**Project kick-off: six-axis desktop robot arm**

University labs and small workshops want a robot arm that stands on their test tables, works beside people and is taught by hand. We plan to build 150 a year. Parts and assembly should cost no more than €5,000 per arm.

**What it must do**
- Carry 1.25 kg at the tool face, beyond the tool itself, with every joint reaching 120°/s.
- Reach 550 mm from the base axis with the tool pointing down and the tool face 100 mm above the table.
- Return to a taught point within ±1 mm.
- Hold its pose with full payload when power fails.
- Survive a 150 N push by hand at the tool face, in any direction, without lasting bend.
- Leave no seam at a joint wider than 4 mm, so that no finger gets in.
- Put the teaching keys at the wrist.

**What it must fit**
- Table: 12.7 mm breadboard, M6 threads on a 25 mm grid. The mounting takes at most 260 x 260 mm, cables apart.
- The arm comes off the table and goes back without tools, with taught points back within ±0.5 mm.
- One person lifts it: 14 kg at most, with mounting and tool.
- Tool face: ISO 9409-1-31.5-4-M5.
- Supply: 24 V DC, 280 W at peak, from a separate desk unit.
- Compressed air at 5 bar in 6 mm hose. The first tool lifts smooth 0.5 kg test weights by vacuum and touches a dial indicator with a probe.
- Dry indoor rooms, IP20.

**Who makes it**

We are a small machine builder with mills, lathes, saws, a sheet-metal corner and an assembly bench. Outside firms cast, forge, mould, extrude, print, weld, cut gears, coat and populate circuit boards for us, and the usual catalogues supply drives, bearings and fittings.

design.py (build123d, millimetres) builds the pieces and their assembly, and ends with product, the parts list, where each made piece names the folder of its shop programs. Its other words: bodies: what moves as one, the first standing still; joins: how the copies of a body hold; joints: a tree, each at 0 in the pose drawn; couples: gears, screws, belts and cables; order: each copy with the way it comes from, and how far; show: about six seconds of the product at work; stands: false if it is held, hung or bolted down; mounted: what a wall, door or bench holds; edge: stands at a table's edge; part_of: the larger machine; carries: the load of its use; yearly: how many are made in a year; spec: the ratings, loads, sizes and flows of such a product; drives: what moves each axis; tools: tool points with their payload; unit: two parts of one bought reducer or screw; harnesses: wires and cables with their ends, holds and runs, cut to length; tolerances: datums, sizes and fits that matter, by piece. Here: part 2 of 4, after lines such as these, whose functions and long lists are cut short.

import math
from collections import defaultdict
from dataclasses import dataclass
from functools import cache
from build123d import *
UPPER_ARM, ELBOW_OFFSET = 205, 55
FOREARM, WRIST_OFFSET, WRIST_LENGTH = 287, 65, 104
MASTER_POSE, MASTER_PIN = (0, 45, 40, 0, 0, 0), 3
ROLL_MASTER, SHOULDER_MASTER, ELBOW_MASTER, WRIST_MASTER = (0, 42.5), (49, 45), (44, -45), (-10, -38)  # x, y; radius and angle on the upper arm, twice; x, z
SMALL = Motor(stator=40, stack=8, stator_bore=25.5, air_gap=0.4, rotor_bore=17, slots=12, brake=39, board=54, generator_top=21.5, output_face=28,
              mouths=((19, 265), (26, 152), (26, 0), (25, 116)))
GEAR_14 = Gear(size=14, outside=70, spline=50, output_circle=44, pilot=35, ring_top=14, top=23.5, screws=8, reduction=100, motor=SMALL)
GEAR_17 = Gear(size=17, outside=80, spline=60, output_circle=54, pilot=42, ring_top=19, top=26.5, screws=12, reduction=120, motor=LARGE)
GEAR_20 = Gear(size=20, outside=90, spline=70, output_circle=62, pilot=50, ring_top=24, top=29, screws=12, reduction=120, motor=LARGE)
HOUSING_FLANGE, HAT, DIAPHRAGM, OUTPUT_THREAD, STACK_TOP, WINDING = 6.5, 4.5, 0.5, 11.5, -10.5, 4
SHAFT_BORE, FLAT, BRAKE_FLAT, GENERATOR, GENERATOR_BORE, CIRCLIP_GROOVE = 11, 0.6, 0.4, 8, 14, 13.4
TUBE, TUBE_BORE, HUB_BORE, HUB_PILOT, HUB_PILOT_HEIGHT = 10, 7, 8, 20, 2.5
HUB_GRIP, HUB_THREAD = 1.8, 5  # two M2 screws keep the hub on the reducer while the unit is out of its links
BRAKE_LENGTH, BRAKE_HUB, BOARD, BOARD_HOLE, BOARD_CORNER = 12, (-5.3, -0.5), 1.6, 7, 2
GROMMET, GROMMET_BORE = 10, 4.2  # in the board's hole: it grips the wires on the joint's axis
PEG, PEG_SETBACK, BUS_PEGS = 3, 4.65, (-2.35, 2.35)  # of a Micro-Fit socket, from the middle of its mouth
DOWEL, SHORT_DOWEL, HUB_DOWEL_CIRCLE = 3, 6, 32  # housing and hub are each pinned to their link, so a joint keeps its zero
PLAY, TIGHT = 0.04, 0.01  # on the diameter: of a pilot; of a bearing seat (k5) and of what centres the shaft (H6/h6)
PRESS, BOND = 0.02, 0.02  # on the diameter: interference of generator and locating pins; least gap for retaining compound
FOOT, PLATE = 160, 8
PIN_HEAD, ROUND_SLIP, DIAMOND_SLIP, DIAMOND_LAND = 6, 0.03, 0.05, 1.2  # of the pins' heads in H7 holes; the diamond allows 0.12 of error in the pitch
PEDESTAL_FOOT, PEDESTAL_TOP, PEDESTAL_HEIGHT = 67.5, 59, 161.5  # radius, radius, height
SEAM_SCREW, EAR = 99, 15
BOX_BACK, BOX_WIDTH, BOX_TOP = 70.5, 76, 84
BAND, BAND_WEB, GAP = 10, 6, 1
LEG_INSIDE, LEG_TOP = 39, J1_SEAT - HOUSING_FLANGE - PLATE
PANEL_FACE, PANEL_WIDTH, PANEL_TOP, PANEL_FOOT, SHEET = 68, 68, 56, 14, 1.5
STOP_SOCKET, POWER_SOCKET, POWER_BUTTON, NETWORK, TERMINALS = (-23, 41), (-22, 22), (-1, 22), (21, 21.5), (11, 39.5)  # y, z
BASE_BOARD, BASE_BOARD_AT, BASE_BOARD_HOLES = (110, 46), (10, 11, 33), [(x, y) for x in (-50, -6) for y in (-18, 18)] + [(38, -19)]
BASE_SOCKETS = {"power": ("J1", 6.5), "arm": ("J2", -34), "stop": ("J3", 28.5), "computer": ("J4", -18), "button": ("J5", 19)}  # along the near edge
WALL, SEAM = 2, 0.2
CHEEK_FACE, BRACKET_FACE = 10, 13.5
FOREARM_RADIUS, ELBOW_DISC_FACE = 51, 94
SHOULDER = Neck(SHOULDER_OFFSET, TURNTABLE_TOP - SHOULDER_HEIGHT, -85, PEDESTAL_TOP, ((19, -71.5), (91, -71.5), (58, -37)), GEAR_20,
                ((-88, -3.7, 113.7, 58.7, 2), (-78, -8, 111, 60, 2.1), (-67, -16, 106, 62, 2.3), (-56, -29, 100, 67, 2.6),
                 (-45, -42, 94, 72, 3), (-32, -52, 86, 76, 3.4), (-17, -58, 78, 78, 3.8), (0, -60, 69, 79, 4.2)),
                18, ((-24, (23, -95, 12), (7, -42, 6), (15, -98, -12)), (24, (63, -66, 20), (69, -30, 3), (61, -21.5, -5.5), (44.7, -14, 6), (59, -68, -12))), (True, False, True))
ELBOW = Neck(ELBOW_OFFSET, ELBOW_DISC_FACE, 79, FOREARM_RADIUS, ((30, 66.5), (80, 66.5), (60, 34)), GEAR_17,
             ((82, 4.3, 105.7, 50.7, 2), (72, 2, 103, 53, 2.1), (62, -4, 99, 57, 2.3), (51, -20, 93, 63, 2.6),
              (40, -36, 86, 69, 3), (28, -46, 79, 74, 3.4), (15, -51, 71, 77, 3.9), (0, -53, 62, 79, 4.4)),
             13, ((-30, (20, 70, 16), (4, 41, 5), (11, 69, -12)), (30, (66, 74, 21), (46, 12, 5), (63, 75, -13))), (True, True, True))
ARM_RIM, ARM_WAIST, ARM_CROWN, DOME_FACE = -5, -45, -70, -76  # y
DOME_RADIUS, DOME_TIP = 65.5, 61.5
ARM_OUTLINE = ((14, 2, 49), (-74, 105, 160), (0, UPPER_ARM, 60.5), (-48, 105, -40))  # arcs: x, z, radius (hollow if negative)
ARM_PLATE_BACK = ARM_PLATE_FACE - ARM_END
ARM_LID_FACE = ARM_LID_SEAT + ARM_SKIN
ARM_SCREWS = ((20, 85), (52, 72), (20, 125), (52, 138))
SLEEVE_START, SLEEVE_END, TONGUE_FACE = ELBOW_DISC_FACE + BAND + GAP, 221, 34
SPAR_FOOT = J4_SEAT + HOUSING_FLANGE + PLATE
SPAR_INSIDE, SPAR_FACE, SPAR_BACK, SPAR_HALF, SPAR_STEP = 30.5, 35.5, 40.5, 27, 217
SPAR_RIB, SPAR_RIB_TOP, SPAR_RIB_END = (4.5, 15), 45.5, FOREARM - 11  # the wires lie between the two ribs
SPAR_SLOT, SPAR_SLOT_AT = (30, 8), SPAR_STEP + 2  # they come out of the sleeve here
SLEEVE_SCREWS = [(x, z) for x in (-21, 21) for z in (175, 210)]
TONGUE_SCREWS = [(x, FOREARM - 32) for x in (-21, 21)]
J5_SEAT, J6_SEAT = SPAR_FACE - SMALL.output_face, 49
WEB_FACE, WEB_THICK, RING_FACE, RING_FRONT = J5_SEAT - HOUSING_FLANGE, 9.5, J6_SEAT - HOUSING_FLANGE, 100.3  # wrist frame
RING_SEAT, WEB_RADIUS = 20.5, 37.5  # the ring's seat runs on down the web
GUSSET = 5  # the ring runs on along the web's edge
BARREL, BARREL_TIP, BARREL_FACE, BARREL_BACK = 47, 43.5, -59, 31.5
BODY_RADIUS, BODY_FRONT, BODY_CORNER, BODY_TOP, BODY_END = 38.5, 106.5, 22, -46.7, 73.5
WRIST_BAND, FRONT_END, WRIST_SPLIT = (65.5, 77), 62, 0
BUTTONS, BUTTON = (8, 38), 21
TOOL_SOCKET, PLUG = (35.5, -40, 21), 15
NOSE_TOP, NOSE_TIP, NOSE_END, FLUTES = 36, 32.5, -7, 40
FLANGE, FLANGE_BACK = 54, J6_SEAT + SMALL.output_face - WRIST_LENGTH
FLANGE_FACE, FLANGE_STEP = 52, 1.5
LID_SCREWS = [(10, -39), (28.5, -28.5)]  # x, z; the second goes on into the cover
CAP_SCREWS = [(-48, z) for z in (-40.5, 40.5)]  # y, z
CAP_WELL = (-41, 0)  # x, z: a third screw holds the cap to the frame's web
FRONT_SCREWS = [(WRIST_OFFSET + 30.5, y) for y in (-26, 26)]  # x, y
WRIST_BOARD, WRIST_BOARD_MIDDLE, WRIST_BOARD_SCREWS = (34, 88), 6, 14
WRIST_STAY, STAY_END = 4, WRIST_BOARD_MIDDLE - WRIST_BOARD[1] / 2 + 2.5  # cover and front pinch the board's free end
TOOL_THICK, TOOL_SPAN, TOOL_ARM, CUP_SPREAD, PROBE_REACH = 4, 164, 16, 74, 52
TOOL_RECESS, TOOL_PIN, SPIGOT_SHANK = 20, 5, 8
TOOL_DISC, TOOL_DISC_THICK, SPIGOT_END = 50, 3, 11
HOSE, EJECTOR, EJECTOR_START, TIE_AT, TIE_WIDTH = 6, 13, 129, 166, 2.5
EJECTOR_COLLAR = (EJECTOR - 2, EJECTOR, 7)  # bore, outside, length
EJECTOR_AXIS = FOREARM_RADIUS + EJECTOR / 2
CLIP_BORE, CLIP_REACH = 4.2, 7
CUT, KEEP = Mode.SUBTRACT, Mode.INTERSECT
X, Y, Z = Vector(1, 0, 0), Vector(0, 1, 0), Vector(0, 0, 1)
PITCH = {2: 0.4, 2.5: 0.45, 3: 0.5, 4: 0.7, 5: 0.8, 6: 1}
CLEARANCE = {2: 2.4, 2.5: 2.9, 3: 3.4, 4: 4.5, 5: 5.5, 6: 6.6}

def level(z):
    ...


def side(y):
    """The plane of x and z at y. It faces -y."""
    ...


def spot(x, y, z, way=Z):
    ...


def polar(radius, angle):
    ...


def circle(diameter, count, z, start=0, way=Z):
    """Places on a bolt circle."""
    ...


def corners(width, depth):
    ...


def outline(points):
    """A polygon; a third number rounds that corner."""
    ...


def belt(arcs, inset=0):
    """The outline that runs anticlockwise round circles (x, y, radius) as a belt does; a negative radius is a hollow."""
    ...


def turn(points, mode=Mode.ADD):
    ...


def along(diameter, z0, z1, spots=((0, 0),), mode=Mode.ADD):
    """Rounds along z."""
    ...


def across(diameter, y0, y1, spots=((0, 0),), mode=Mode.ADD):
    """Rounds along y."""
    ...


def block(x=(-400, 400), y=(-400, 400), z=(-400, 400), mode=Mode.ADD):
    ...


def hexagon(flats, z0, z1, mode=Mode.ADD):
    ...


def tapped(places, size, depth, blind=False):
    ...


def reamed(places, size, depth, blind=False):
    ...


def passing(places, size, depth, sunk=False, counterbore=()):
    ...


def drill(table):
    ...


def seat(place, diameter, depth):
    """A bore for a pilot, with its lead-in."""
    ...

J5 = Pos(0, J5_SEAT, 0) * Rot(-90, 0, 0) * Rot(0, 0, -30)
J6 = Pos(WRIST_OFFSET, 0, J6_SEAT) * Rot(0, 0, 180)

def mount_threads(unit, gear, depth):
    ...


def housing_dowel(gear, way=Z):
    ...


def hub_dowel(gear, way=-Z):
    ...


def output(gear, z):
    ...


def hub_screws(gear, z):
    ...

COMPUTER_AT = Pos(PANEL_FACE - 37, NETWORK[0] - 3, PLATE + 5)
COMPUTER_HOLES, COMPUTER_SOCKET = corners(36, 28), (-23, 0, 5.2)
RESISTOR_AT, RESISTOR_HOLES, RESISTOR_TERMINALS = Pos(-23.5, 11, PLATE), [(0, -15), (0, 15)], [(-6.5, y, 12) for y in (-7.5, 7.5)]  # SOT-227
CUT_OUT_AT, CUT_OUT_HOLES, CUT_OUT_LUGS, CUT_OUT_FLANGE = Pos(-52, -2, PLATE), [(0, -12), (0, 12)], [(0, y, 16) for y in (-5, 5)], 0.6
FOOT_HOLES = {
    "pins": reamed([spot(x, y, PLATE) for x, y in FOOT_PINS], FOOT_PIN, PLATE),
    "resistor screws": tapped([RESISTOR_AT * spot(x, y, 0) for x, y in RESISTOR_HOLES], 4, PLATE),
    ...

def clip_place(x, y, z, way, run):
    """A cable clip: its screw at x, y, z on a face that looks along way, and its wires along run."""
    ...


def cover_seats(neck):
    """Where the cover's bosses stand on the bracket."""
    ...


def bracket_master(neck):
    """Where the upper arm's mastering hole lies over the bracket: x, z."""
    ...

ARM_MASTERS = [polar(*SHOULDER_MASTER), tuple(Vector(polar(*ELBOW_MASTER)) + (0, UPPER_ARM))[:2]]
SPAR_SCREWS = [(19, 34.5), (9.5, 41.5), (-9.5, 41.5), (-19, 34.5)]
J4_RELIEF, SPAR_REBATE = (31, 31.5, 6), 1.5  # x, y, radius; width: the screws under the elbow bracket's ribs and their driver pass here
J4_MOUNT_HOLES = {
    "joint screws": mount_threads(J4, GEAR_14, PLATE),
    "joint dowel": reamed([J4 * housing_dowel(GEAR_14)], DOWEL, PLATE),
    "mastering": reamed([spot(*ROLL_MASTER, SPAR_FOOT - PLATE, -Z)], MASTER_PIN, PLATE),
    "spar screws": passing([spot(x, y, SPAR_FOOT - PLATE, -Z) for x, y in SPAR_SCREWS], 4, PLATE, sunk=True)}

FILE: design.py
def make_j4_mount():
    """No wider than the reducer, so that the sleeve's open side passes over both."""
    half, (x, y, relief) = GEAR_14.outside / 2, J4_RELIEF
    with BuildPart() as mount:
        extrude(level(SPAR_FOOT) * belt([(0, -3, half), (0, 4, half), (x, y, -relief), *[(*place, 5.8) for place in SPAR_SCREWS], (-x, y, -relief), (0, 4, half)]), -PLATE)
        seat(spot(0, 0, SPAR_FOOT - PLATE, -Z), SMALL.seat, PLATE)
        drill(J4_MOUNT_HOLES)
    return mount.part


SPAR_J5 = Pos(0, J5_SEAT, FOREARM) * Rot(-90, 0, 0)  # the wrist's output, as it lies on the forearm
SPAR_MASTER = (WRIST_MASTER[0], FOREARM + WRIST_MASTER[1])
IN_RIBS, BESIDE_RIBS = (1, 2), (0, 3, 4, 5, 6, 7)  # the wrist's output screws
SPAR_HOLES = {
    **{name: passing([SPAR_J5 * output(GEAR_14, y - J5_SEAT)[k] for k in which], 3, y - SPAR_FACE, sunk=True)
       for name, y, which in (("wrist screws", SPAR_BACK, BESIDE_RIBS), ("long wrist screws", SPAR_RIB_TOP, IN_RIBS))},
    "hub dowel": reamed([SPAR_J5 * hub_dowel(GEAR_14)], DOWEL, SPAR_BACK - SPAR_FACE),
    "mastering": reamed([spot(x, SPAR_FACE, z, -Y) for x, z in [SPAR_MASTER]], MASTER_PIN, SPAR_RIB_TOP - SPAR_FACE),
    "sleeve screws": passing([spot(x, SPAR_BACK, z, Y) for x, z in SLEEVE_SCREWS], 3, SPAR_BACK - SPAR_INSIDE),
    "cheek screws": tapped([spot(x, SPAR_BACK, z, Y) for x, z in TONGUE_SCREWS], 3, SPAR_BACK - SPAR_FACE),
    "cable clip": tapped([clip_place(CLIP_REACH, SPAR_INSIDE, SPAR_STEP - 17, -Y, Z)], 3, 5, blind=True),
    "mount screws": tapped([spot(x, y, SPAR_FOOT, -Z) for x, y in SPAR_SCREWS], 4, 10, blind=True)}


def make_forearm_spar():
    with BuildPart() as spar:
        extrude(side(SPAR_BACK) * belt([(-SPAR_HALF, SPAR_FOOT, 0), (SPAR_HALF, SPAR_FOOT, 0), (0, FOREARM, SPAR_HALF)]), SPAR_BACK - SPAR_INSIDE)
        block(y=(0, SPAR_FACE), z=(SPAR_STEP, 400), mode=CUT)
        for way in (-1, 1):
            block(x=[way * x for x in SPAR_RIB], y=(SPAR_BACK, SPAR_RIB_TOP), z=(SPAR_FOOT, SPAR_RIB_END))
            block(x=(way * (SPAR_HALF - SPAR_REBATE), way * SPAR_HALF), y=(0, SPAR_FACE), z=(SPAR_FOOT, SPAR_STEP), mode=CUT)
        with BuildSketch(side(SPAR_RIB_TOP)):
            with Locations((0, SPAR_SLOT_AT)):
                SlotOverall(*SPAR_SLOT, rotation=90)
        extrude(amount=SPAR_RIB_TOP, mode=CUT)
        seat(spot(0, SPAR_FACE, FOREARM, -Y), HUB_PILOT, SPAR_BACK - SPAR_FACE)
        drill(SPAR_HOLES)
    return spar.part


WRIST_FRAME_HOLES = {
    "J5 screws": mount_threads(J5, GEAR_14, WEB_THICK),
    "J5 dowel": reamed([J5 * housing_dowel(GEAR_14)], DOWEL, SHORT_DOWEL / 2 + 0.5, blind=True),
    "mastering": reamed([spot(x, WEB_FACE, z, Y) for x, z in [WRIST_MASTER]], MASTER_PIN, WEB_THICK),
    "lid screw": tapped([spot(x, WEB_FACE, z, Y) for x, z in LID_SCREWS[:1]], 3, WEB_THICK),
    "cap screw": tapped([spot(x, WEB_FACE, z, Y) for x, z in [CAP_WELL]], 3, WEB_THICK),
    "cover screw": passing([spot(x, WEB_FACE, z, Y) for x, z in LID_SCREWS[1:]], 3, WEB_THICK),
    "J6 screws": mount_threads(J6, GEAR_14, PLATE),
    "J6 dowel": reamed([J6 * housing_dowel(GEAR_14)], DOWEL, PLATE),
    "front screws": passing([spot(x, y, RING_FACE) for x, y in FRONT_SCREWS], 3, PLATE),
    "board screws": tapped([spot(RING_FRONT, way * WRIST_BOARD_SCREWS, RING_FACE - PLATE / 2, X) for way in (-1, 1)], 2.5, 5.5, blind=True)}


def wrist_ring_outline(*tail):
    (x, y), ear, ring = FRONT_SCREWS[1], 4, (WRIST_OFFSET, 0, 35.5)
    return belt([(RING_FRONT - 3, -17, 3), (RING_FRONT - 3, 17, 3), (x, y, ear), *([ring, *tail] if tail else []), ring, (x, -y, ear)])


def wrist_gusset_outline():
    back, blend = WEB_FACE - WEB_THICK, 20
    return wrist_ring_outline((13.5, WEB_FACE + blend, -blend), (0, WEB_FACE, 0), (0, back, 0), (17, back - blend, -blend))


def wrist_web_outline():
    neck, root = WRIST_OFFSET - SMALL.seat / 2 - 0.5, RING_FACE - PLATE
    ring = (0, 0, WEB_RADIUS)
    return belt([(neck + 9, 20, -9), (neck + 3.5, 28, 0), (neck + 3.5, root, 0), (-16, root, 0), ring, (*CAP_WELL, 3.5), ring,
                 *[(x, z, 4) for x, z in (WRIST_MASTER, *LID_SCREWS)], (neck - 20.5, 0, 20)])


def make_wrist_frame():
    with BuildPart() as frame:
        extrude(side(WEB_FACE) * wrist_web_outline(), WEB_THICK)
        extrude(level(RING_FACE) * wrist_ring_outline(), -PLATE)
        extrude(level(RING_FACE - PLATE) * wrist_gusset_outline(), GUSSET)
        seat(spot(0, WEB_FACE, 0, Y), SMALL.seat, WEB_THICK)
        seat(spot(WRIST_OFFSET, 0, RING_FACE), SMALL.seat, RING_SEAT)
        drill(WRIST_FRAME_HOLES)
    return frame.part


# The tool face is ISO 9409-1-31.5-4-M5.
FLANGE_SECTION = [(TOOL_RECESS / 2, 0, 0.5), (FLANGE_FACE / 2, 0, 0.4), (FLANGE_FACE / 2, -FLANGE_STEP), (FLANGE / 2, -FLANGE_STEP, 0.4),
                  (FLANGE / 2, FLANGE_BACK, 0.6), (HUB_PILOT / 2, FLANGE_BACK, 0.5)]
FLANGE_HOLES = {
    "output screws": passing(output(GEAR_14, 0), 3, -FLANGE_BACK, counterbore=(6, -FLANGE_BACK - 14)),
    "tool screws": tapped(circle(31.5, 4, 0, 45), 5, 8, blind=True),
    "tool dowel": reamed(circle(31.5, 1, 0), TOOL_PIN, 7, blind=True),
    "hub dowel": reamed([Pos(0, 0, J6_SEAT - WRIST_LENGTH) * hub_dowel(GEAR_14)], DOWEL, SHORT_DOWEL / 2 + 1, blind=True),
    "nose screws": tapped([spot(*(way * FLANGE / 2 - Z * 19), way) for way in (X, Y)], 3, 7, blind=True)}


def make_tool_flange():
    with BuildPart() as flange:
        turn(FLANGE_SECTION)
        drill(FLANGE_HOLES)
    return flange.part


def panel_cutouts():
    """In y and z."""
    with BuildSketch() as cutouts:
        for place, diameter in ((STOP_SOCKET, 8.2), (POWER_SOCKET, 12.2), (POWER_BUTTON, 8.2)):
            with Locations(place):
                Circle(diameter / 2)
        for place, size in ((NETWORK, (17, 15)), (TERMINALS, (36, 15))):
            with Locations(place):
                RectangleRounded(*size, 1)
    return cutouts.sketch


def make_connector_panel():
    inside, toe = PANEL_FACE - SHEET, PANEL_FACE - PANEL_FOOT
    with BuildPart() as panel:
        section = [(toe, PLATE), (PANEL_FACE, PLATE, 2 * SHEET), (PANEL_FACE, PANEL_TOP), (inside, PANEL_TOP), (inside, PLATE + SHEET, SHEET), (toe, PLATE + SHEET)]
        extrude(side(0) * outline(section), PANEL_WIDTH / 2, both=True)
        extrude(Plane.YZ.offset(inside) * panel_cutouts(), SHEET, mode=CUT)
        along(CLEARANCE[3], PLATE, PLATE + SHEET, [tuple(place.position)[:2] for place in FOOT_HOLES["panel screws"].places], CUT)
    return panel.part


# ================================================================ shells
INSERT_HOLE, INSERT_DEPTH, BOSS = 4, 7, 9  # for M3 heat-set inserts
WELL_FLOOR = 3.5  # under a screw at the bottom of a well


def pedestal_body(wall):
    past = wall / 2
    with BuildPart() as body:
        turn([(0, PLATE - past), (PEDESTAL_FOOT - wall, PLATE - past), (PEDESTAL_TOP - wall, PEDESTAL_HEIGHT + past), (0, PEDESTAL_HEIGHT + past)])
        half = BOX_WIDTH / 2 - wall
        with BuildPart() as box:
            extrude(Plane.YZ.offset(30) * outline([(-half, PLATE - past), (half, PLATE - past), (half, BOX_TOP - wall, 12 - wall), (-half, BOX_TOP - wall, 12 - wall)]), BOX_BACK - 30 - wall)
            fillet(box.edges().group_by(Axis.X)[-1].filter_by(lambda e: e.center().Z > PLATE + 1), 2.5 - wall)
    return body.part


@cache
def pedestal_shell():
    return pedestal_body(0) - pedestal_body(WALL)


LAP = 58  # y at which the rear shell's ear lies on the front shell's boss


def make_pedestal_front():
    with BuildPart() as shell:
        add(pedestal_shell())
        block(x=(-SEAM, 400), mode=CUT)
        for way in (-1, 1):
            across(EAR - 3, way * (LEG_INSIDE + PLATE), way * LAP, [(0, SEAM_SCREW)])
            block(x=(-14, -1), y=(way * (LAP - 4), way * (LAP + 2.3)), z=(SEAM_SCREW - 5, SEAM_SCREW + 5))
            across(EAR + 4 * SEAM, way * LAP, way * 80, [(0, SEAM_SCREW)], CUT)
        across(CLEARANCE[3], -80, 80, [(0, SEAM_SCREW)], CUT)
    return shell.part


def make_pedestal_rear():
    with BuildPart() as shell:
        add(pedestal_body(0))
        with BuildPart(mode=CUT):
            add(pedestal_body(WALL))
            block(x=(-400, SEAM))
            for way in (-1, 1):
                across(EAR, way * LAP, way * 80, [(0, SEAM_SCREW)], CUT)
        for way in (-1, 1):
            across(6.6, way * (LAP + 2.5), way * 80, [(0, SEAM_SCREW)], CUT)
        across(CLEARANCE[3], -80, 80, [(0, SEAM_SCREW)], CUT)
        with BuildSketch(Plane.YZ.offset(PANEL_FACE)):  # window for the sockets
            with Locations((0, (PLATE + PANEL_TOP) / 2)):
                RectangleRounded(PANEL_WIDTH - 3, PANEL_TOP - PLATE - 8, 3)
        extrude(amount=10, mode=CUT)
    return shell.part


def arch(z, front, back, depth, fullness):
    """Half a superellipse at height z, closed by its chord on y = 0."""
    steps, points = 16, []
    for k in range(steps + 1):
        c, s = polar(1, 180 * k / steps)
        reach = (abs(c) ** fullness + abs(s) ** fullness) ** (-1 / fullness)
        points.append(Vector((front + back) / 2 + (back - front) / 2 * reach * c, depth * reach * s, z))
    curve = Edge.make_spline(points, [Y * (way * depth * math.pi / steps) for way in (1, -1)], parameters=list(range(steps + 1)), scale=False)
    return Wire([curve, Edge.make_line(points[-1], points[0])])


@cache
def neck_body(neck, wall):
    """Flows from the collar into the barrel over the motor, whose round end follows from the last row."""
    rows, sections = neck.rows, []
    for before, (z, front, back, depth, fullness), after in zip(rows[:1] + rows, rows, rows[1:] + rows[-1:]):
        inset = [wall * math.hypot(1, (after[i] - before[i]) / (after[0] - before[0])) for i in (1, 2, 3)]
        sections.append(arch(z, front + inset[0], back - inset[1], depth - inset[2], fullness))
    radius, lean = -front - wall, math.acos(-front / back)
    for angle in (15, 30, 44, 57, 68, 77, 83, 87):
        half, rise = polar(radius, angle)
        back = half if angle > math.degrees(lean) else radius / math.cos(lean) - rise * math.tan(lean)
        sections.append(arch(neck.way * rise, -half, back, (depth - wall) * (1 - (rise / radius) ** 6) ** 0.2, fullness))
    return Solid.make_loft(sections)


def make_neck_cover(neck):
    axis, foot = [(neck.offset, 0)], neck.disc + neck.way * SEAM
    with BuildPart() as cover:
        add(neck_body(neck, 0))
        along(2 * neck.radius, foot, neck.collar - neck.way * WALL, axis)
        with BuildPart(mode=CUT):
            add(neck_body(neck, WALL))
            along(2 * (neck.radius - WALL), neck.disc, neck.collar - neck.way * (WALL + 0.5), axis)
            for x, y, z in cover_seats(neck):
                across(BOSS, y, 100, [(x, z)], CUT)
        block(y=(-400, CHEEK_FACE), mode=CUT)
        for x, y, z in cover_seats(neck):
            across(INSERT_HOLE, y, y + INSERT_DEPTH, [(x, z)], CUT)
    return cover.part


def make_collar(neck):
    """The near half of the collar. Its tab is clamped behind the cheek."""
    radius, deck, way, foot = neck.radius, neck.collar, neck.way, neck.disc + neck.way * SEAM
    (left, height), (right, _) = neck.screws[:2]
    section = [(0, deck), (radius, deck, 4), (radius, foot), (radius - WALL, foot), (radius - WALL, deck - way * WALL, 2), (0, deck - way * WALL)]
    with BuildPart() as collar:
        revolve(Pos(neck.offset, 0, 0) * (Plane.XZ * outline(section)), Axis((neck.offset, 0, 0), Z))
        block(y=(CHEEK_FACE - SEAM, 400), mode=CUT)
        block(x=(left - 6, right + 6), y=(0, BRACKET_FACE), z=(deck - way * WALL, deck))
        block(x=(left - 6, right + 6), y=(CHEEK_FACE + WALL, BRACKET_FACE), z=(deck, height + way * 5))
        across(CLEARANCE[3], 0, BRACKET_FACE, neck.screws[:2], CUT)
    return collar.part


def cheek_holes(neck):
    return {"screws": passing([spot(x, CHEEK_FACE, z, -Y) for x, z in neck.screws], 3, BRACKET_FACE - CHEEK_FACE, sunk=True)}


def make_cheek(neck):
    with BuildPart() as cheek:
        add(neck_body(neck, WALL + 0.3))
        block(y=(CHEEK_FACE, CHEEK_FACE + WALL), z=(neck.collar + neck.way * SEAM, neck.way * 100), mode=KEEP)
        across(BOSS, CHEEK_FACE, BRACKET_FACE, neck.screws[2:])
        across(neck.gear.outside + 1, 0, BRACKET_FACE, mode=CUT)
        across(MASTER_PIN + 1, 0, BRACKET_FACE, [bracket_master(neck)], CUT)
        drill(cheek_holes(neck))
    return cheek.part


def arm_body(wall):
    """A boomerang that swells toward the elbow, blended into the dome over the shoulder."""
    crown = [(10, -90), (ARM_WAIST + wall, -90), (ARM_WAIST + wall, 92, 140 + wall), (ARM_CROWN + wall, 182, 340 - wall), (ARM_CROWN + 2 + wall, 290), (10, 290)]
    dome = [(0, ARM_RIM), (DOME_RADIUS - wall, ARM_RIM), (DOME_TIP - wall, DOME_FACE + 2 + wall, 11 - wall), (0, DOME_FACE + wall)]
    with BuildPart() as body:
        loft([side(ARM_RIM) * belt(ARM_OUTLINE, wall), side(ARM_RIM - 80) * belt(ARM_OUTLINE, wall + 3)], ruled=True)
        extrude(Plane.YZ * outline(crown), 150, both=True, mode=KEEP)
        fillet(body.edges().filter_by(lambda e: e.bounding_box().max.Y < ARM_WAIST / 2 and e.bounding_box().size.Z > 0.01), 14 - wall)
        limb = body.part
        boss = revolve(outline(dome), Axis.Y)
        fillet(new_edges(limb, boss, combined=body.part).filter_by(lambda e: e.center().Y < ARM_RIM - 1), 8 + wall)
    return body.part


def make_arm_cover():
    with BuildPart() as cover:
        add(arm_body(0))
        with BuildPart(mode=CUT):
            add(arm_body(WALL))
            across(BOSS, ARM_PLATE_BACK, -100, ARM_SCREWS, CUT)
        across(INSERT_HOLE, ARM_PLATE_BACK, ARM_WAIST + 1.4, ARM_SCREWS, CUT)
    return cover.part


def make_arm_liner():
    """Closes the upper arm's inner side; its two rings fill the joint gaps."""
    with BuildPart() as liner:
        extrude(side(ARM_RIM) * belt(ARM_OUTLINE, WALL + 0.4), WALL)
        across(2 * (DOME_RADIUS - WALL - 0.4), ARM_RIM, ARM_RIM - WALL)
        for neck, z in ((SHOULDER, 0), (ELBOW, UPPER_ARM)):
            ring = -2 * neck.rows[-1][1]
            across(ring, ARM_RIM, CHEEK_FACE - 1, [(0, z)])
            across(ring - 2 * WALL, ARM_RIM, CHEEK_FACE, [(0, z)], CUT)
            across(neck.gear.outside + 4, ARM_RIM, ARM_RIM - WALL, [(0, z)], CUT)
        across(MASTER_PIN + 4, ARM_RIM, ARM_RIM - WALL, ARM_MASTERS, CUT)
        across(10, ARM_RIM, ARM_LID_FACE, ARM_SCREWS)
        across(6.4, ARM_RIM, ARM_LID_FACE + WALL, ARM_SCREWS, CUT)
        across(CLEARANCE[3], ARM_RIM, ARM_LID_FACE, ARM_SCREWS, CUT)
    return liner.part


def make_forearm_sleeve():
    radius = FOREARM_RADIUS
    with BuildPart() as sleeve:
        revolve(Plane.XZ * outline([(0, SLEEVE_START), (radius, SLEEVE_START), (radius, SLEEVE_END, 8), (0, SLEEVE_END)]), Axis.Z)
        with BuildPart(mode=CUT):
            revolve(Plane.XZ * outline([(0, SLEEVE_START), (radius - WALL, SLEEVE_START), (radius - WALL, SLEEVE_END - WALL, 6), (0, SLEEVE_END - WALL)]), Axis.Z)
            for x, z in SLEEVE_SCREWS:
                block(x=(x - math.copysign(4, x), 3 * x), y=(SPAR_INSIDE - 6, SPAR_INSIDE), z=(z - BOSS / 2, z + BOSS / 2), mode=CUT)
        block(y=(TONGUE_FACE - SEAM, 400), mode=CUT)
        across(INSERT_HOLE, SPAR_INSIDE - INSERT_DEPTH, SPAR_INSIDE, SLEEVE_SCREWS, CUT)
    return sleeve.part


def make_forearm_back():
    """The far side of the sleeve, which runs on as the tongue that carries the wrist."""
    with BuildPart() as back:
        for wall, mode in ((0, Mode.ADD), (WALL, CUT)):
            with BuildPart(mode=mode):
                along(2 * (FOREARM_RADIUS - wall), SLEEVE_START, FOREARM)
                with Locations((0, 0, FOREARM)):
                    Sphere(FOREARM_RADIUS - wall, 0, 90, align=None)
                if wall:
                    across(10, SPAR_BACK, 60, SLEEVE_SCREWS, CUT)
        block(y=(-400, TONGUE_FACE), mode=CUT)
        across(6.4, SPAR_BACK + WALL, 60, SLEEVE_SCREWS, CUT)
        across(CLEARANCE[3], SPAR_BACK, 60, SLEEVE_SCREWS, CUT)
    return back.part


def make_forearm_cheek():
    half = math.sqrt((FOREARM_RADIUS - WALL) ** 2 - SPAR_FACE ** 2) - 0.3
    with BuildPart() as cheek:
        extrude(side(SPAR_FACE) * belt([(-half, SPAR_STEP + GAP, 0), (half, SPAR_STEP + GAP, 0), (0, FOREARM, half)]), SPAR_FACE - TONGUE_FACE)
        across(GEAR_14.spline + 1, 0, 60, [(0, FOREARM)], CUT)
        across(CLEARANCE[3], 0, 60, TONGUE_SCREWS, CUT)
        across(MASTER_PIN + 1, 0, 60, [SPAR_MASTER], CUT)
    return cheek.part


def wrist_body(wall):
    """The barrel over J5, blended into the upright body over J6; one flat roof runs over both."""
    flat = BODY_RADIUS - BODY_CORNER
    front = [(BODY_FRONT - BODY_CORNER, -flat, BODY_CORNER), (BODY_FRONT - BODY_CORNER, flat, BODY_CORNER)]
    back = (WRIST_OFFSET, 0, BODY_RADIUS)
    barrel = [(0, 50), (BARREL - wall, 50), (BARREL - wall, -36, 100), (BARREL_TIP - wall, BARREL_FACE + 1 + wall, 8 - wall), (0, BARREL_FACE + wall)]
    chin = NOSE_TOP + 0.3 - 1.4 * wall
    with BuildPart() as body:
        upright = extrude(level(-60) * belt([*front, back], wall), BODY_END + 60 + wall)
        boss = revolve(Rot(0, 180, 0) * outline(barrel), Axis.Y)
        fillet(new_edges(upright, boss, combined=body.part), 5 + wall)
        block(x=(23, 400), z=(-400, BODY_TOP + 5.2), mode=CUT)
        extrude(outline([(-60, BARREL_BACK - wall), (41, BARREL_BACK - wall), (58, BODY_RADIUS + 0.5 - wall), (58, 60), (-60, 60)]), 80, both=True, mode=CUT)
        with BuildPart() as roof:
            extrude(level(BODY_TOP + wall) * belt([*front, back, (38, 34, -4), (4, 21, 8), (4, -24, 8), (28, -62, -30), back], wall), 22 - wall)
            fillet(roof.edges().group_by(Axis.Z)[0], 5 - wall)
        taper = outline([(chin, BODY_END), (chin, BODY_END + 5), (chin + 24, BODY_END + 5), (chin + 24, BODY_END - 22)])
        revolve(Pos(WRIST_OFFSET, 0, 0) * (Plane.XZ * taper), Axis((WRIST_OFFSET, 0, 0), Z), mode=CUT)
    return body.part


PLUG_AT, PLUG_FLOOR = (-23, 0), BARREL_FACE + 3.4  # x, z; y
CAP_SEATS, CAP_FLOOR = [spot(0, y, z, -X) for y, z in CAP_SCREWS], 11


@cache
def wrist_shell():
    (x, floor, z), wells = TOOL_SOCKET, [*LID_SCREWS, CAP_WELL]
    with BuildPart() as shell:
        add(wrist_body(0))
        across(17, floor, 0, [(x, z)])
        with BuildPart(mode=CUT):
            add(wrist_body(WALL))
            across(13.4, floor + WALL, -10, [(x, z)])
            across(19.5, floor + WALL, -80, [(x, z)], CUT)
            across(PLUG + 3, PLUG_FLOOR + 1.5, -80, [PLUG_AT], CUT)
            across(8.6, WEB_FACE, 40, wells, CUT)
            with Locations(*CAP_SEATS):
                along(8.6, -BOSS, BARREL, mode=CUT)
        across(15, floor, -80, [(x, z)], CUT)  # the tool socket stands in a scoop of the rim
        across(8.4, floor, floor + WALL, [(x, z)], CUT)
        across(PLUG, PLUG_FLOOR, -80, [PLUG_AT], CUT)
        across(PLUG - 4, PLUG_FLOOR + WALL, -80, [PLUG_AT], CUT)
        across(6, WEB_FACE + WELL_FLOOR, 40, wells, CUT)
        across(CLEARANCE[3], WEB_FACE, 40, wells, CUT)
        across(GEAR_14.spline + 1.5, BARREL_BACK - 2 * WALL, BARREL_BACK, mode=CUT)
    return shell.part


def wrist_tongue(way):
    """It lies behind the band."""
    section = [(-7, -0.6), (-1, -0.6), (-1, SEAM), (5, SEAM), (5, 1.8), (-7, 1.8)]
    extrude(Pos(WRIST_BAND[0], 0, -34) * outline([(x, way * (BODY_RADIUS - WALL - y)) for x, y in section]), 66)


def make_wrist_cover():
    roof, edge, web = BODY_TOP + WALL, WRIST_BAND[0] - SEAM, WEB_FACE - WEB_THICK
    x, z = LID_SCREWS[1]
    with BuildPart() as cover:
        add(wrist_shell())
        block(x=(0, edge), y=(-400, WRIST_SPLIT), mode=KEEP)
        wrist_tongue(-1)
        stay = [(edge - 20, roof - 1), (edge - 1, roof - 1), (edge - 1, roof + 0.5), (RING_FRONT, roof + 0.5), (RING_FRONT, STAY_END), (edge - 8, STAY_END)]
        extrude(side(0) * outline(stay), WRIST_STAY)
        extrude(side(web) * belt([(x, z, BOSS / 2), (x - 2, roof - 1, 0), (x + 2, roof - 1, 0)]), BOSS + WALL)
        across(INSERT_HOLE, web, web - BOSS, [(x, z)], CUT)
        with Locations(*CAP_SEATS):
            along(INSERT_HOLE, -INSERT_DEPTH, 0, mode=CUT)
    return cover.part


def make_wrist_lid():
    with BuildPart() as lid:
        add(wrist_shell())
        block(x=(0, WRIST_BAND[0] - SEAM), y=(WRIST_SPLIT + SEAM, 400), mode=KEEP)
        wrist_tongue(1)
    return lid.part


def make_wrist_cap():
    """The rear half of the barrel."""
    with BuildPart() as cap:
        add(wrist_shell())
        block(x=(-400, -2 * SEAM), mode=KEEP)
        with Locations(*CAP_SEATS):
            along(7, 0, WELL_FLOOR)
            along(CLEARANCE[3], 0, BARREL, mode=CUT)
            along(6, CAP_FLOOR, BARREL, mode=CUT)
    return cap.part


def front_zone(grow):
    start, end = WRIST_BAND[1] - grow, FRONT_END + grow
    return side(0) * outline([(start, -80), (150, -80), (150, end), (start, end, 20)])


def make_wrist_band():
    """The grey strip round the wrist, with the chin under the front."""
    with BuildPart() as band:
        add(wrist_shell())
        block(x=(WRIST_BAND[0], 400), mode=KEEP)
        extrude(front_zone(SEAM), 60, both=True, mode=CUT)
        with BuildPart():
            along(9, RING_FACE, BODY_END, FRONT_SCREWS)
            add(wrist_body(WALL / 4), mode=KEEP)
        along(CLEARANCE[3], RING_FACE, BODY_END, FRONT_SCREWS, CUT)
        along(5.9, RING_FACE + 12, BODY_END, FRONT_SCREWS, CUT)
    return band.part


def make_wrist_front():
    top = RING_FACE - PLATE
    with BuildPart() as front:
        add(wrist_shell())
        extrude(front_zone(0), 60, both=True, mode=KEEP)
        for x, y in FRONT_SCREWS:
            extrude(level(top) * belt([(x, y, 4), (x + 1.8, y + math.copysign(1.6, y), 4)]), -BOSS)
        along(INSERT_HOLE, top - INSERT_DEPTH, top, FRONT_SCREWS, CUT)
        block(x=(RING_FRONT + BOARD, BODY_FRONT - WALL / 2), y=(-WRIST_STAY, 0), z=(STAY_END - 5, STAY_END + 8))
        with Locations(*[spot(BODY_FRONT, 0, z, X) for z in BUTTONS]):
            Hole(BUTTON / 2 + 2 * SEAM, WALL + 1)
    return front.part


def make_nose():
    """The fluted grip by which a hand turns the flange in teaching."""
    top = BODY_END + GAP - WRIST_LENGTH
    lean = math.degrees(math.atan((NOSE_TOP - NOSE_TIP) / (NOSE_END - top)))
    with BuildPart() as nose:
        turn([(FLANGE / 2 + SEAM, top, 1), (NOSE_TOP, top, 0.4), (NOSE_TIP, NOSE_END, 1.2), (FLANGE / 2 + SEAM, NOSE_END)])
        with PolarLocations(NOSE_TIP + 1.9, FLUTES, 180 / FLUTES):
            with Locations((0, 0, NOSE_END - 7)):
                Cylinder(1.5, 18, rotation=(0, -lean, 0), mode=CUT)
        with Locations(*[place * Pos(0, 0, 10) for place in FLANGE_HOLES["nose screws"].places]):
            CounterBoreHole(CLEARANCE[3] / 2, 3.1, 5.5, 11)
    return nose.part


# ================================================================ tool
def tool_outline():
    with BuildSketch() as sketch:
        Circle(FLANGE / 2 + 1)
        SlotOverall(TOOL_SPAN, TOOL_ARM, rotation=90)
        with Locations((PROBE_REACH / 2, 0)):
            SlotCenterToCenter(PROBE_REACH, TOOL_ARM)
        fillet(sketch.vertices().filter_by(lambda v: abs(math.hypot(v.X, v.Y) - FLANGE / 2 - 1) < 0.01), 5)
        with Locations((0, -54), (0, 54)):
            SlotOverall(45, 6.4, rotation=90, mode=CUT)
        with Locations((PROBE_REACH, 0)):
            Circle(CLEARANCE[4] / 2, mode=CUT)
        with Locations(*FLANGE_HOLES["tool screws"].places):
            Circle(CLEARANCE[5] / 2, mode=CUT)
    return sketch.sketch


TOOL_HOLES = {"spigot": reamed([spot(0, 0, TOOL_THICK)], SPIGOT_SHANK, TOOL_THICK),
              "dowel": reamed([Pos(0, 0, TOOL_THICK) * place for place in FLANGE_HOLES["tool dowel"].places], TOOL_PIN, TOOL_THICK)}


def make_tool_plate():
    with BuildPart() as plate:
        extrude(tool_outline(), TOOL_THICK)
        drill(TOOL_HOLES)
    return plate.part

def tool_disc_outline():
    with BuildSketch() as sketch:
        Circle(TOOL_DISC / 2)
        Circle(SPIGOT_SHANK / 2 + SEAM, mode=CUT)
        with Locations(*FLANGE_HOLES["tool screws"].places):
            Circle(CLEARANCE[5] / 2, mode=CUT)
    return sketch.sketch


def make_tool_disc():
    """It spreads the screws' grip over the tool plate."""
    with BuildPart() as disc:
        extrude(tool_disc_outline(), TOOL_DISC_THICK)
    return disc.part


def spigot_section():
    """Its head centres the tool in the flange's ISO 9409-1 recess; its shank is pressed into the tool plate."""
    head, shank = (TOOL_RECESS - 2 * TIGHT) / 2, (SPIGOT_SHANK + 3 * TIGHT) / 2
    return [(0, SPIGOT_END), (shank - 0.1, SPIGOT_END, 0.5), (shank - 0.1, TOOL_THICK + 0.5), (shank, TOOL_THICK), (shank, 0), (head, 0), (head, -4, 0.8), (0, -4)]


def make_tool_spigot():
    with BuildPart() as spigot:
        turn(spigot_section())
    return spigot.part


PROBE_NUT = 3.2
PROBE_SECTION = [(0, 43), (3.5, 43, 1), (3.5, 0, 0.3), (0, 0)]
PROBE_HOLES = {"screw": tapped([spot(0, 0, 0, -Z)], 4, 8, blind=True)}


def make_probe_pin():
    with BuildPart() as pin:
        turn(PROBE_SECTION)
        drill(PROBE_HOLES)
    return pin.part


# ================================================================ base board and wrist board
WRIST_BOARD_HOLES = [(way * WRIST_BOARD_SCREWS, WRIST_BOARD_MIDDLE - RING_FACE + PLATE / 2) for way in (-1, 1)]


def make_square_board(size, holes, diameter, pegs=()):
    with BuildPart() as board:
        with BuildSketch():
            RectangleRounded(*size, BOARD_CORNER)
            with Locations(*holes):
                Circle(diameter / 2, mode=CUT)
        extrude(amount=BOARD)
        if pegs:
            along(PEG, 0, BOARD, pegs, CUT)
    return board.part


def make_base_board():
    return make_square_board(BASE_BOARD, BASE_BOARD_HOLES, 3.2, [(BASE_SOCKETS["arm"][1] + peg, PEG_SETBACK - BASE_BOARD[1] / 2) for peg in BUS_PEGS])


def make_wrist_board():
    return make_square_board(WRIST_BOARD, WRIST_BOARD_HOLES, 2.7)


# ================================================================ other bought pieces
HEADS = {("ISO4762", 2): (3.8, 2, 1.5), ("ISO4762", 2.5): (4.5, 2.5, 2), ("ISO4762", 3): (5.5, 3, 2.5), ("ISO4762", 4): (7, 4, 3), ("ISO4762", 6): (10, 6, 5),  # diameter, height, key
         ("ISO7380", 2.5): (4.7, 1.3, 1.5), ("ISO7380", 3): (5.7, 1.65, 2), ("ISO7380", 4): (7.6, 2.2, 2.5), ("ISO7380", 5): (9.5, 2.75, 3),
         ("ISO10642", 3): (6.72, 0, 2), ("ISO10642", 4): (8.96, 0, 2.5)}


def make_screw(standard, size, length):
    diameter, height, key = HEADS[standard, size]
    rim, shank = diameter / 2, size / 2
    head = {"ISO4762": [(shank, 0), (rim, 0), (rim, height, 0.3)],
            "ISO7380": [(shank, 0), (rim, 0), (rim, 0.3), (0.8 * rim, 0.7 * height), (0.45 * rim, height)],
            "ISO10642": [(shank, shank - rim), (rim, 0)]}[standard]
    with BuildPart() as screw:
        turn([(0, -length), (shank, -length, 0.3), *head, (0, height)])
        hexagon(key, height - 0.35 * size, height, CUT)
    return screw.part


def make_nut(size, flats, height):
    with BuildPart() as nut:
        hexagon(flats, 0, height)
        Hole(size / 2)
    return nut.part


def make_post(size, length):
    """A male-female standoff."""
    with BuildPart() as post:
        hexagon(size + 2, 0, length)
        along(size, -POST_STUDS[size, length], 0)
        along(size, max(length - 7, 0.6), length, mode=CUT)
    return post.part


POST_STUDS = {(3, 5): 6, (3, 25): 6}


def make_pin(diameter, length):
    with BuildPart() as pin:
        turn([(0, 0), (diameter / 2, 0, 0.3), (diameter / 2, length, 0.3), (0, length)])
    return pin.part


def make_locating_pin(diameter, shank, diamond=False):
    """The shank, below z = 0, is pressed in; the head is a slip fit. A diamond head bears only along y."""
    radius, land = (diameter - (DIAMOND_SLIP if diamond else ROUND_SLIP)) / 2, DIAMOND_LAND / 2
    with BuildPart() as pin:
        turn([(0, 0), (radius, 0), (radius, PIN_HEAD - 1.5), (radius - 0.6, PIN_HEAD), (0, PIN_HEAD)])
        if diamond:
            half = [(land, -radius), (0.7 * radius, 0), (land, radius)]
            extrude(outline(half + [(-x, -y) for x, y in half]), PIN_HEAD, mode=KEEP)
        turn([(0, -shank), ((diameter + PRESS) / 2, -shank, 0.3), ((diameter + PRESS) / 2, 0), (0, 0)])
    return pin.part


def make_cable_clip():
    """The screw stands at the origin; the wires run along y."""
    axis = [(-CLIP_REACH, CLIP_BORE / 2 + 0.8)]
    with BuildPart() as clip:
        across(CLIP_BORE + 1.6, -3, 3, axis)
        block(x=(-CLIP_REACH, 3.5), y=(-3, 3), z=(0, 1.6))
        across(CLIP_BORE, -3, 3, axis, CUT)
        Hole(1.6)
    return clip.part


def make_computer():
    jack = Vector(PANEL_FACE, *NETWORK) - COMPUTER_AT.position
    with BuildPart() as computer:
        block(x=(-23, 34), y=(-17.5, 17.5), z=(0, BOARD))
        block(x=(-12, 9), y=(-10.5, 10.5), z=(BOARD, 8))  # processor under its heat sink
        block(x=(jack.X - 15, jack.X), y=(jack.Y - 8, jack.Y + 8), z=(BOARD, jack.Z + 6.8))
        block(x=(jack.X - 12, jack.X), y=(jack.Y - 5.9, jack.Y + 5.9), z=(jack.Z - 4, jack.Z + 4), mode=CUT)  # RJ45
        x, _, z = COMPUTER_SOCKET  # JST XH, 4 pins
        block(x=(x, x + 7), y=(-7, 7), z=(BOARD, z + 3.6))
        block(x=(x, x + 5.2), y=(-6.3, 6.3), z=(z - 2.95, z + 2.95), mode=CUT)
        along(3.2, 0, BOARD, COMPUTER_HOLES, CUT)
    return computer.part


def make_m8_socket():
    with BuildPart() as socket:
        along(8, -7, 10)
        hexagon(10, 0, 2.5)
        Hole(3)
    return socket.part


def make_m8_contacts():
    with BuildPart() as contacts:
        along(6, -7, 9.5)
        along(1, 4, 10, corners(2.5, 2.5), CUT)
    return contacts.part


M8_PLUG, POWER_PLUG = 50, 31  # from the panel to where the cable leaves


def make_m8_plug():
    with BuildPart() as plug:
        turn([(0, 10), (4, 10), (4, 16), (5, 16), (5, M8_PLUG - 8), (4.4, M8_PLUG - 7), (5, M8_PLUG - 6), (4.8, M8_PLUG, 1), (0, M8_PLUG)])
    return plug.part


def make_power_socket():
    with BuildPart() as socket:
        turn([(0, -12), (6, -12), (6, 0), (8, 0), (8, 2), (4.5, 2, 0.4), (4.5, -7), (0, -7)])
    return socket.part


def make_power_plug():
    with BuildPart() as plug:
        turn([(0, -7), (4.5, -7, 0.4), (4.5, 2.5), (0, 2.5)])
        with BuildSketch(level(2.5)):
            RectangleRounded(16, 16, 2.5)
        extrude(amount=16)
        chamfer(plug.edges().group_by(Axis.Z)[-1], 1.5)
        turn([(0, 18.5), (6, 18.5), (4.5, POWER_PLUG, 0.6), (0, POWER_PLUG)])
        for z in (20, 22.5, 25, 27.5):  # ribs of the strain relief
            turn([(3.8, z), (7, z), (7, z + 1), (3.8, z + 1)], CUT)
    return plug.part


def make_braking_resistor():
    with BuildPart() as resistor:
        with BuildSketch():
            RectangleRounded(25, 38, 4)
        extrude(amount=RESISTOR_TERMINALS[0][2])
        with BuildSketch(level(2)):
            for x, y in RESISTOR_HOLES:
                SlotCenterPoint((x, 1.5 * y), (x, y), 8)
        extrude(amount=20, mode=CUT)
        along(4.3, 0, 2, RESISTOR_HOLES, CUT)
        with Locations(*RESISTOR_TERMINALS):
            Hole(2, 6)
    return resistor.part


def make_cut_out():
    """A half-inch bimetal disc switch."""
    (_, near), (_, far) = CUT_OUT_HOLES
    with BuildPart() as switch:
        extrude(belt([(0, near, 3.5), (0, 0, 8.5), (0, far, 3.5), (0, 0, 8.5)]), CUT_OUT_FLANGE)
        turn([(0, 0), (8, 0), (8, 11, 0.8), (1.5, 11), (1.5, 14, 0.3), (0, 14)])  # with its reset button
        for x, y, z in CUT_OUT_LUGS:
            block(x=(x - 2.4, x + 2.4), y=(y - 0.4, y + 0.4), z=(0, z))
        along(3.2, 0, CUT_OUT_FLANGE, CUT_OUT_HOLES, CUT)
    return switch.part


def make_power_button():
    with BuildPart() as button:
        turn([(0, -12), (4, -12), (4, 0), (5.5, 0), (5.5, 1.6, 0.8), (3.2, 1.6), (3.2, 2.4, 0.3), (0, 2.4)])
    return button.part


KEY_HEIGHT = BODY_FRONT - RING_FRONT - BOARD + 0.3
KEY_FLANGE = [(9.2, 0), (9.2, 1.5), (8, 1.5)]


def make_wire_bush():
    with BuildPart() as bush:
        turn([(3, -1.5), (HUB_BORE / 2, -1.5), (HUB_BORE / 2, 0), (5.5, 0), (5.5, 0.5), (3, 0.5, 1)])
    return bush.part


def make_grommet():
    bore, neck, rim = GROMMET_BORE / 2, BOARD_HOLE / 2, GROMMET / 2
    with BuildPart() as grommet:
        turn([(bore, -1, 0.8), (rim, -1, 0.4), (rim, 0), (neck, 0), (neck, BOARD), (rim, BOARD), (rim, BOARD + 1, 0.4), (bore, BOARD + 1, 0.8)])
    return grommet.part


def make_edge_guard():
    """It lines the spar's slot."""
    with BuildPart() as guard:
        with BuildSketch(side(SPAR_BACK + 0.4)):
            with Locations((0, SPAR_SLOT_AT)):
                SlotOverall(*SPAR_SLOT, rotation=90)
                SlotOverall(*(size - 1.6 for size in SPAR_SLOT), rotation=90, mode=CUT)
        extrude(amount=SPAR_BACK - SPAR_FACE + 0.8)
    return guard.part


def make_blanking_plug():
    with BuildPart() as plug:
        turn([(0, 0), (PLUG / 2 + 0.25, 0, 0.5), (PLUG / 2 + 0.25, 2.7, 0.5), (0, 2.7)])
    return plug.part


def make_button_ring():
    with BuildPart() as ring:
        turn([*KEY_FLANGE, (KEY_FLANGE[-1][0], KEY_HEIGHT), (BUTTON / 2, KEY_HEIGHT), (BUTTON / 2, 0)])
    return ring.part


def make_button_cap():
    with BuildPart() as cap:
        turn([(0, 0), *KEY_FLANGE, (KEY_FLANGE[-1][0], KEY_HEIGHT + 0.5, 0.5), (0, KEY_HEIGHT + 0.5)])
    return cap.part


PORT, PORT_REACH, PORT_MOUTH, CUP_SEAT = 45, 13, 17, 64  # on a cup holder: the first and last from the tool face, the reach from its axis, the mouth along the outlet
BARB = [(3, 4), (3.7, 2), (3, 2)]  # from the cup's seat


def make_cup_holder():
    with BuildPart() as holder:
        along(6, -12, CUP_SEAT + 4)
        along(8, 12, 28)
        hexagon(10, 28, PORT - 7)
        along(8, PORT + 7, CUP_SEAT)
        hexagon(10, CUP_SEAT - 4, CUP_SEAT)
        turn([(radius, CUP_SEAT + z) for radius, z in BARB])
        along(2.5, PORT - 2, CUP_SEAT + 4, mode=CUT)
        with Locations(spot(3, 0, PORT, X)):
            Hole(1, 3)
    return holder.part


NEAR_TILT, FAR_TILT = -130, -25  # of the two elbows' outlets


def outlet(tilt):
    return Pos(PORT_REACH, 0, PORT) * Rot(tilt - 90, 0, 0)


def make_swivel_elbow(tilt):
    with BuildPart() as elbow:
        along(11, PORT - 7, PORT + 7)
        with Locations(spot(PORT_REACH / 2, 0, PORT, X)):
            Cylinder(4.5, PORT_REACH)
        with Locations(outlet(tilt)):
            Sphere(6)
            for diameter, start, end in ((11, 0, 5), (12, 5, PORT_MOUTH - 3), (8, PORT_MOUTH - 3, PORT_MOUTH), (11.5, PORT_MOUTH - 1.5, PORT_MOUTH)):  # neck, body, collet, release ring
                along(diameter, start, end)
            along(4, -2, PORT_MOUTH, mode=CUT)
        with Locations(spot(PORT_REACH / 2, 0, PORT, X)):
            Cylinder(1.5, PORT_REACH, mode=CUT)
        along(6, 0, CUP_SEAT, mode=CUT)
    return elbow.part


def make_suction_cup():
    with BuildPart() as cup:
        turn([(3, 0), (5, 0), (5, 6), (10, 9), (9.3, 9), (1.2, 6), (1.2, 4), *BARB])
    return cup.part


Y_START, Y_END, Y_SPREAD = 175, 204, 12
COLLARS_AT = (EJECTOR_START + 2, Y_START - 5 - EJECTOR_COLLAR[2])
INLET_AT, INLET = Pos(0, 0, EJECTOR_START) * Rot(135, 0, 0), 14  # a 45 degree push-in elbow


def make_ejector():
    radius, neck, start = EJECTOR / 2, EJECTOR_COLLAR[0] / 2, EJECTOR_START
    first, second = COLLARS_AT[0] + EJECTOR_COLLAR[2], COLLARS_AT[1]
    with BuildPart() as ejector:
        with Locations(INLET_AT):
            along(10, 0, INLET)
        turn([(0, start - 4), (neck, start - 4, 1.5), (neck, first), (radius, first, 0.4), (radius, second, 0.4), (neck, second), (neck, Y_START - 5), (3, Y_START - 5),
              (3, Y_START + 10), (2, Y_START + 10), (2, start + 30), (0.4, start + 22), (2.2, start + 16), (2.2, start - 2), (0, start - 2)])
        with Locations(INLET_AT):
            along(4, 0, INLET, mode=CUT)
        across(2, 0, radius, [(0, start + 31.5)], CUT)  # exhaust
    return ejector.part


def make_ejector_collar():
    bore, outside, length = EJECTOR_COLLAR
    with BuildPart() as collar:
        turn([(bore / 2, 0), (outside / 2, 0, 0.4), (outside / 2, length, 0.4), (bore / 2, length)])
    return collar.part


def make_y_fitting():
    outlets = [(0, way * Y_SPREAD / 2) for way in (-1, 1)]
    with BuildPart() as fitting:
        turn([(0, Y_START), (6.2, Y_START, 0.5), (6.2, Y_START + 10, 1), (4.5, Y_START + 10), (4.5, Y_START + 15), (0, Y_START + 15)])
        along(12.6, Y_START + 13, Y_END - 2, outlets)
        along(HOSE, Y_START, Y_START + 10, mode=CUT)
        along(4, Y_START, Y_START + 17, mode=CUT)
        along(4, Y_START + 15, Y_END, outlets, CUT)
        block(x=(-1, 1), y=(-Y_SPREAD / 2, Y_SPREAD / 2), z=(Y_START + 15, Y_START + 18), mode=CUT)
    return fitting.part


def make_release_rings():
    with BuildPart() as rings:
        along(10, Y_START - 4, Y_START)
        along(HOSE, Y_START - 4, Y_START, mode=CUT)
        for diameter, mode in ((11, Mode.ADD), (4, CUT)):
            along(diameter, Y_END - 2, Y_END, [(0, way * Y_SPREAD / 2) for way in (-1, 1)], mode)
    return rings.part


def make_forearm_tie():
    loop = [(0, 0, FOREARM_RADIUS), (EJECTOR_AXIS, 0, EJECTOR / 2)]
    with BuildPart() as tie:
        extrude(belt(loop, -1), TIE_WIDTH)
        with Locations(Rot(0, 0, 195) * Pos(FOREARM_RADIUS + 2, 0), Pos(EJECTOR_AXIS + EJECTOR / 2 + 2, 0)):  # two ties, joined head to tail
            Box(4.5, 5, 4.5)
            Box(4, 1, TIE_WIDTH, align=(Align.MIN, Align.CENTER, Align.CENTER))
        extrude(belt(loop), 5, both=True, mode=CUT)
    return tie.part


SHOULDER_TIE_AT = Pos(-3, 0, -83) * Rot(0, -18, 0)
TIED_HOSE = (107.1, 25)  # in the tie's plane, just round the corner, where the upper arm can't shear it


def make_shoulder_tie():
    cut = (SHOULDER_TIE_AT.inverse() * neck_body(SHOULDER, 0)) & Pos(0, CHEEK_FACE + 100) * Face.make_rect(400, 200)
    girth = sorted((cut.edges().sort_by(SortBy.LENGTH)[-1] @ (k / 16) for k in range(17)), key=lambda p: p.X)
    x, y = TIED_HOSE[0] + HOSE / 2, TIED_HOSE[1]
    lying = [point for point in girth if point.X < x - 9]  # beyond these it lifts off to the hose
    with BuildPart() as tie:
        with BuildSketch(mode=Mode.PRIVATE) as loop:
            with BuildLine():
                Spline(*lying)
                Polyline(lying[-1], (x, y + 2), (x, y - 2), girth[-1], girth[0])
            make_face()
        extrude(Face(loop.wire().offset_2d(1.6)), TIE_WIDTH / 2, both=True)
        with Locations(girth[-1] + (-5, -3.4)):
            Box(4.5, 5, 4.5)
        extrude(Face(loop.wire().offset_2d(0.6)), 5, both=True, mode=CUT)
    return tie.part


# ================================================================ list of pieces
WHITE, GREY = "#f1f1ec paint", "#b3b6b8 paint"
ALUMINIUM, BRIGHT, GREY_ANODISED = "aluminium 6061-T6", "aluminium", "#9b9e9e anodised aluminium"
PIECES = {}


def made(name, material, finish):
    PIECES[name] = {"folder": name.lower().replace(" ", "_"), "material": material, "finish": finish}


def bought(name, article, material, finish, grams, **more):
    PIECES[name] = {"bought": article, "material": material, "finish": finish, "grams": grams, **more}


def thread(male, size, pitch, start, end, x=0, y=0):
    return {"male": male, "d": size, "pitch": pitch, "from": [x, y, start], "to": [x, y, end]}


for piece in ("Table plate", "Clamp spacer", "Clamp toe", "Bar nut", "Foot", "Leg", "J1 mount", "Shoulder bracket", "Arm plate", "Elbow bracket", "J4 mount",
              "Wrist frame", "Tool flange", "Tool plate", "Housing 14", "Housing 17", "Housing 20", "Hub 14", "Hub 17", "Hub 20",
              "Large end cap", "Small end cap", "Large cable tube", "Small cable tube", "Arm lid", "Tool spigot", "Tool disc"):
    made(piece, ALUMINIUM, BRIGHT)
for piece in ("Forearm spar", "Large rotor shaft", "Small rotor shaft"):
    made(piece, "aluminium 7075-T6", BRIGHT)
for piece in ("Turntable", "Elbow disc"):
    made(piece, ALUMINIUM, GREY_ANODISED)
for piece in ("Shoulder cover", "Shoulder collar", "Arm cover", "Elbow cover", "Elbow collar", "Forearm sleeve", "Forearm back", "Wrist cover", "Wrist lid", "Wrist cap",
              "Wrist front"):
    made(piece, "PA12", WHITE)
for piece in ("Pedestal front", "Pedestal rear", "Shoulder cheek", "Elbow cheek", "Forearm cheek", "Arm liner", "Wrist band", "Nose"):
    made(piece, "PA12", GREY)
for piece in ("Large drive board", "Small drive board", "Base board", "Wrist board"):
    made(piece, "FR4", "green")
made("Connector panel", "aluminium 5052-H32", GREY)
for piece in ("Probe pin", "Motor ring carrier", "Joint ring carrier"):
    made(piece, "free-cutting steel 11SMnPb30", "blackened steel")

for gear, torque, grams in ((GEAR_14, 7.8, 450), (GEAR_17, 24, 630), (GEAR_20, 40, 890)):
    article = f"strain wave reducer, hat unit {gear.size} with crossed roller bearing, {gear.reduction} to 1, {torque} N m, input bored {GENERATOR_BORE} with a flat"
    bought(f"Flexspline {gear.size}", article, "alloy steel", "bright steel", round(0.15 * grams))
    bought(f"Output bearing {gear.size}", article, "bearing steel", "blackened steel", round(0.36 * grams))
    bought(f"Circular spline {gear.size}", article, "bearing steel", "grey steel", round(0.37 * grams),
           threads=[thread(False, 3, PITCH[3], gear.top, gear.top - OUTPUT_THREAD, place.position.X, place.position.Y) for place in output(gear, 0)]
           + [thread(False, 2, PITCH[2], gear.top, gear.top - HUB_THREAD, place.position.X, place.position.Y) for place in hub_screws(gear, 0)])
    bought(f"Wave generator {gear.size}", article, "bearing steel", "bright steel", round(0.12 * grams))
for size, article, grams, brake, brake_grams in (
        ("Large", "frameless torque motor 50 x 14, bore 26, 20 poles, 0.42 N m at 6 A and 2450 rpm, 24 V", (69, 43, 49), "slim spring-applied brake 0.6 N m, 24 V 6 W, bore 15, 48 x 12", 105),
        ("Small", "frameless torque motor 40 x 8, bore 17, 10 poles, 0.1 N m at 1.5 A and 2400 rpm, 24 V", (30, 30, 22), "slim spring-applied brake 0.15 N m, 24 V 4 W, bore 15, 39 x 12", 60)):
    bought(f"{size} stator", article, "laminated silicon steel", "steel", grams[0])
    bought(f"{size} windings", article, "copper, potted", "copper", grams[1])
    bought(f"{size} rotor", article, "steel ring with neodymium magnets", "nickel", grams[2])
    bought(f"{size} brake", brake, "mild steel S235", "zinc steel", brake_grams)
    bought(f"{size} brake disc", brake, "steel disc with linings", "black", 6.5)
    bought(f"{size} brake hub", brake, "alloy steel", "blackened steel", 2.5)
for name, article in (("Front bearing", "BEARING 6803"), ("Rear bearing", "BEARING 6802")):
    PIECES[f"{name} inner ring"] = PIECES[f"{name} outer ring"] = {"bought": article}
for ring, grams in (("inner", 0.8), ("outer", 1.2)):
    bought(f"Tube bearing {ring} ring", "sealed ball bearing 679-2RS, 9 x 14 x 4.5", "bearing steel", "bright steel", grams)
for gear in (GEAR_14, GEAR_17, GEAR_20):
    PIECES[f"O-ring {gear.size}"] = {"bought": f"ORING {gear.spigot - 2:g}x1"}
for (size, length), stud in POST_STUDS.items():
    bought(f"Standoff M{size}x{length}", f"male-female hexagon standoff M{size} x {length} + {stud}, brass", "brass", "brass", round(0.06 * size * length, 1),
           threads=[thread(True, size, PITCH[size], 0, -stud), thread(False, size, PITCH[size], length, max(length - 7, 0.6))])
PIECES.update({"Clamp stud": {"bought": "ROD M6x36"}, "Dowel": {"bought": "ISO2338 3x12"}, "Insert": {"bought": "INSERT M3x5"}, "Holder nut": {"bought": "ISO4035 M6"},
               "Joint dowel": {"bought": "ISO2338 3x6"}, "Board dowel": {"bought": "ISO2338 2x6"}})
bought("Foot pin", "straight locating pin, shank 6 r6 x 6, round head 5.97 x 6", "alloy steel", "bright steel", 2.6)
bought("Diamond foot pin", "straight locating pin, shank 6 r6 x 6, diamond head 5.95 x 6", "alloy steel", "bright steel", 2.1)
bought("Tool pin", "straight locating pin, shank 5 r6 x 4, diamond head 4.95 x 6", "alloy steel", "bright steel", 1.2)
bought("Shaft seal", "rotary shaft seal 16 x 22 x 3, NBR", "rubber NBR", "black rubber", 1.3)
bought("Wave washer", "wave spring washer for bearing 6802, 23.6 x 20.5 x 0.2, free 1.4, 25 N", "spring steel", "bright steel", 0.2, flexible=True)
bought("Circlip", "external circlip DIN 471 14 x 1", "spring steel", "blackened steel", 0.6, flexible=True)
bought("Motor encoder ring", "multipole magnet ring 39 x 34 x 3, N42SH, 5 pole pairs, axially magnetised", "sintered neodymium magnet", "nickel", 6.4)
bought("Joint encoder ring", "absolute magnetic encoder disc 30 x 16 x 1.5, nonius tracks of 32 and 31 pole pairs", "rubber ferrite on steel", "dark grey", 4)
bought("Grommet", "rubber grommet for a 7 mm hole in 1.6 mm sheet, bore 4", "rubber NBR", "black rubber", 0.2, flexible=True)
bought("Edge guard", "self-adhesive nylon edge guard strip 6 x 0.8", "PA6", "white plastic", 0.3, flexible=True)
bought("Braking resistor", "thick-film power resistor SOT-227, 6.8 ohm, 200 W", "PBT on copper", "black plastic", 30,
       threads=[thread(False, 4, PITCH[4], z, z - 6, x, y) for x, y, z in RESISTOR_TERMINALS])
bought("Thermal cut-out", "bimetal disc thermostat, opens at 70 C, reset by hand, 30 V DC 10 A", "phenolic on aluminium", "black plastic", 6)
bought("Gap pad", "insulating thermal gap pad 0.5 thick, 6 W/m K, adhesive on one side, die-cut, pressed to 0.4", "silicone rubber", "#8a8fa0 plastic", 0.1, flexible=True)
bought("Wire bush", "nylon shoulder bush 6 x 8 x 1.5, collar 11", "PA6", "white plastic", 0.1)
bought("Lead bush", "plain nylon bush 4.5 x 3.7 x 2", "PA6", "white plastic", 0.1)
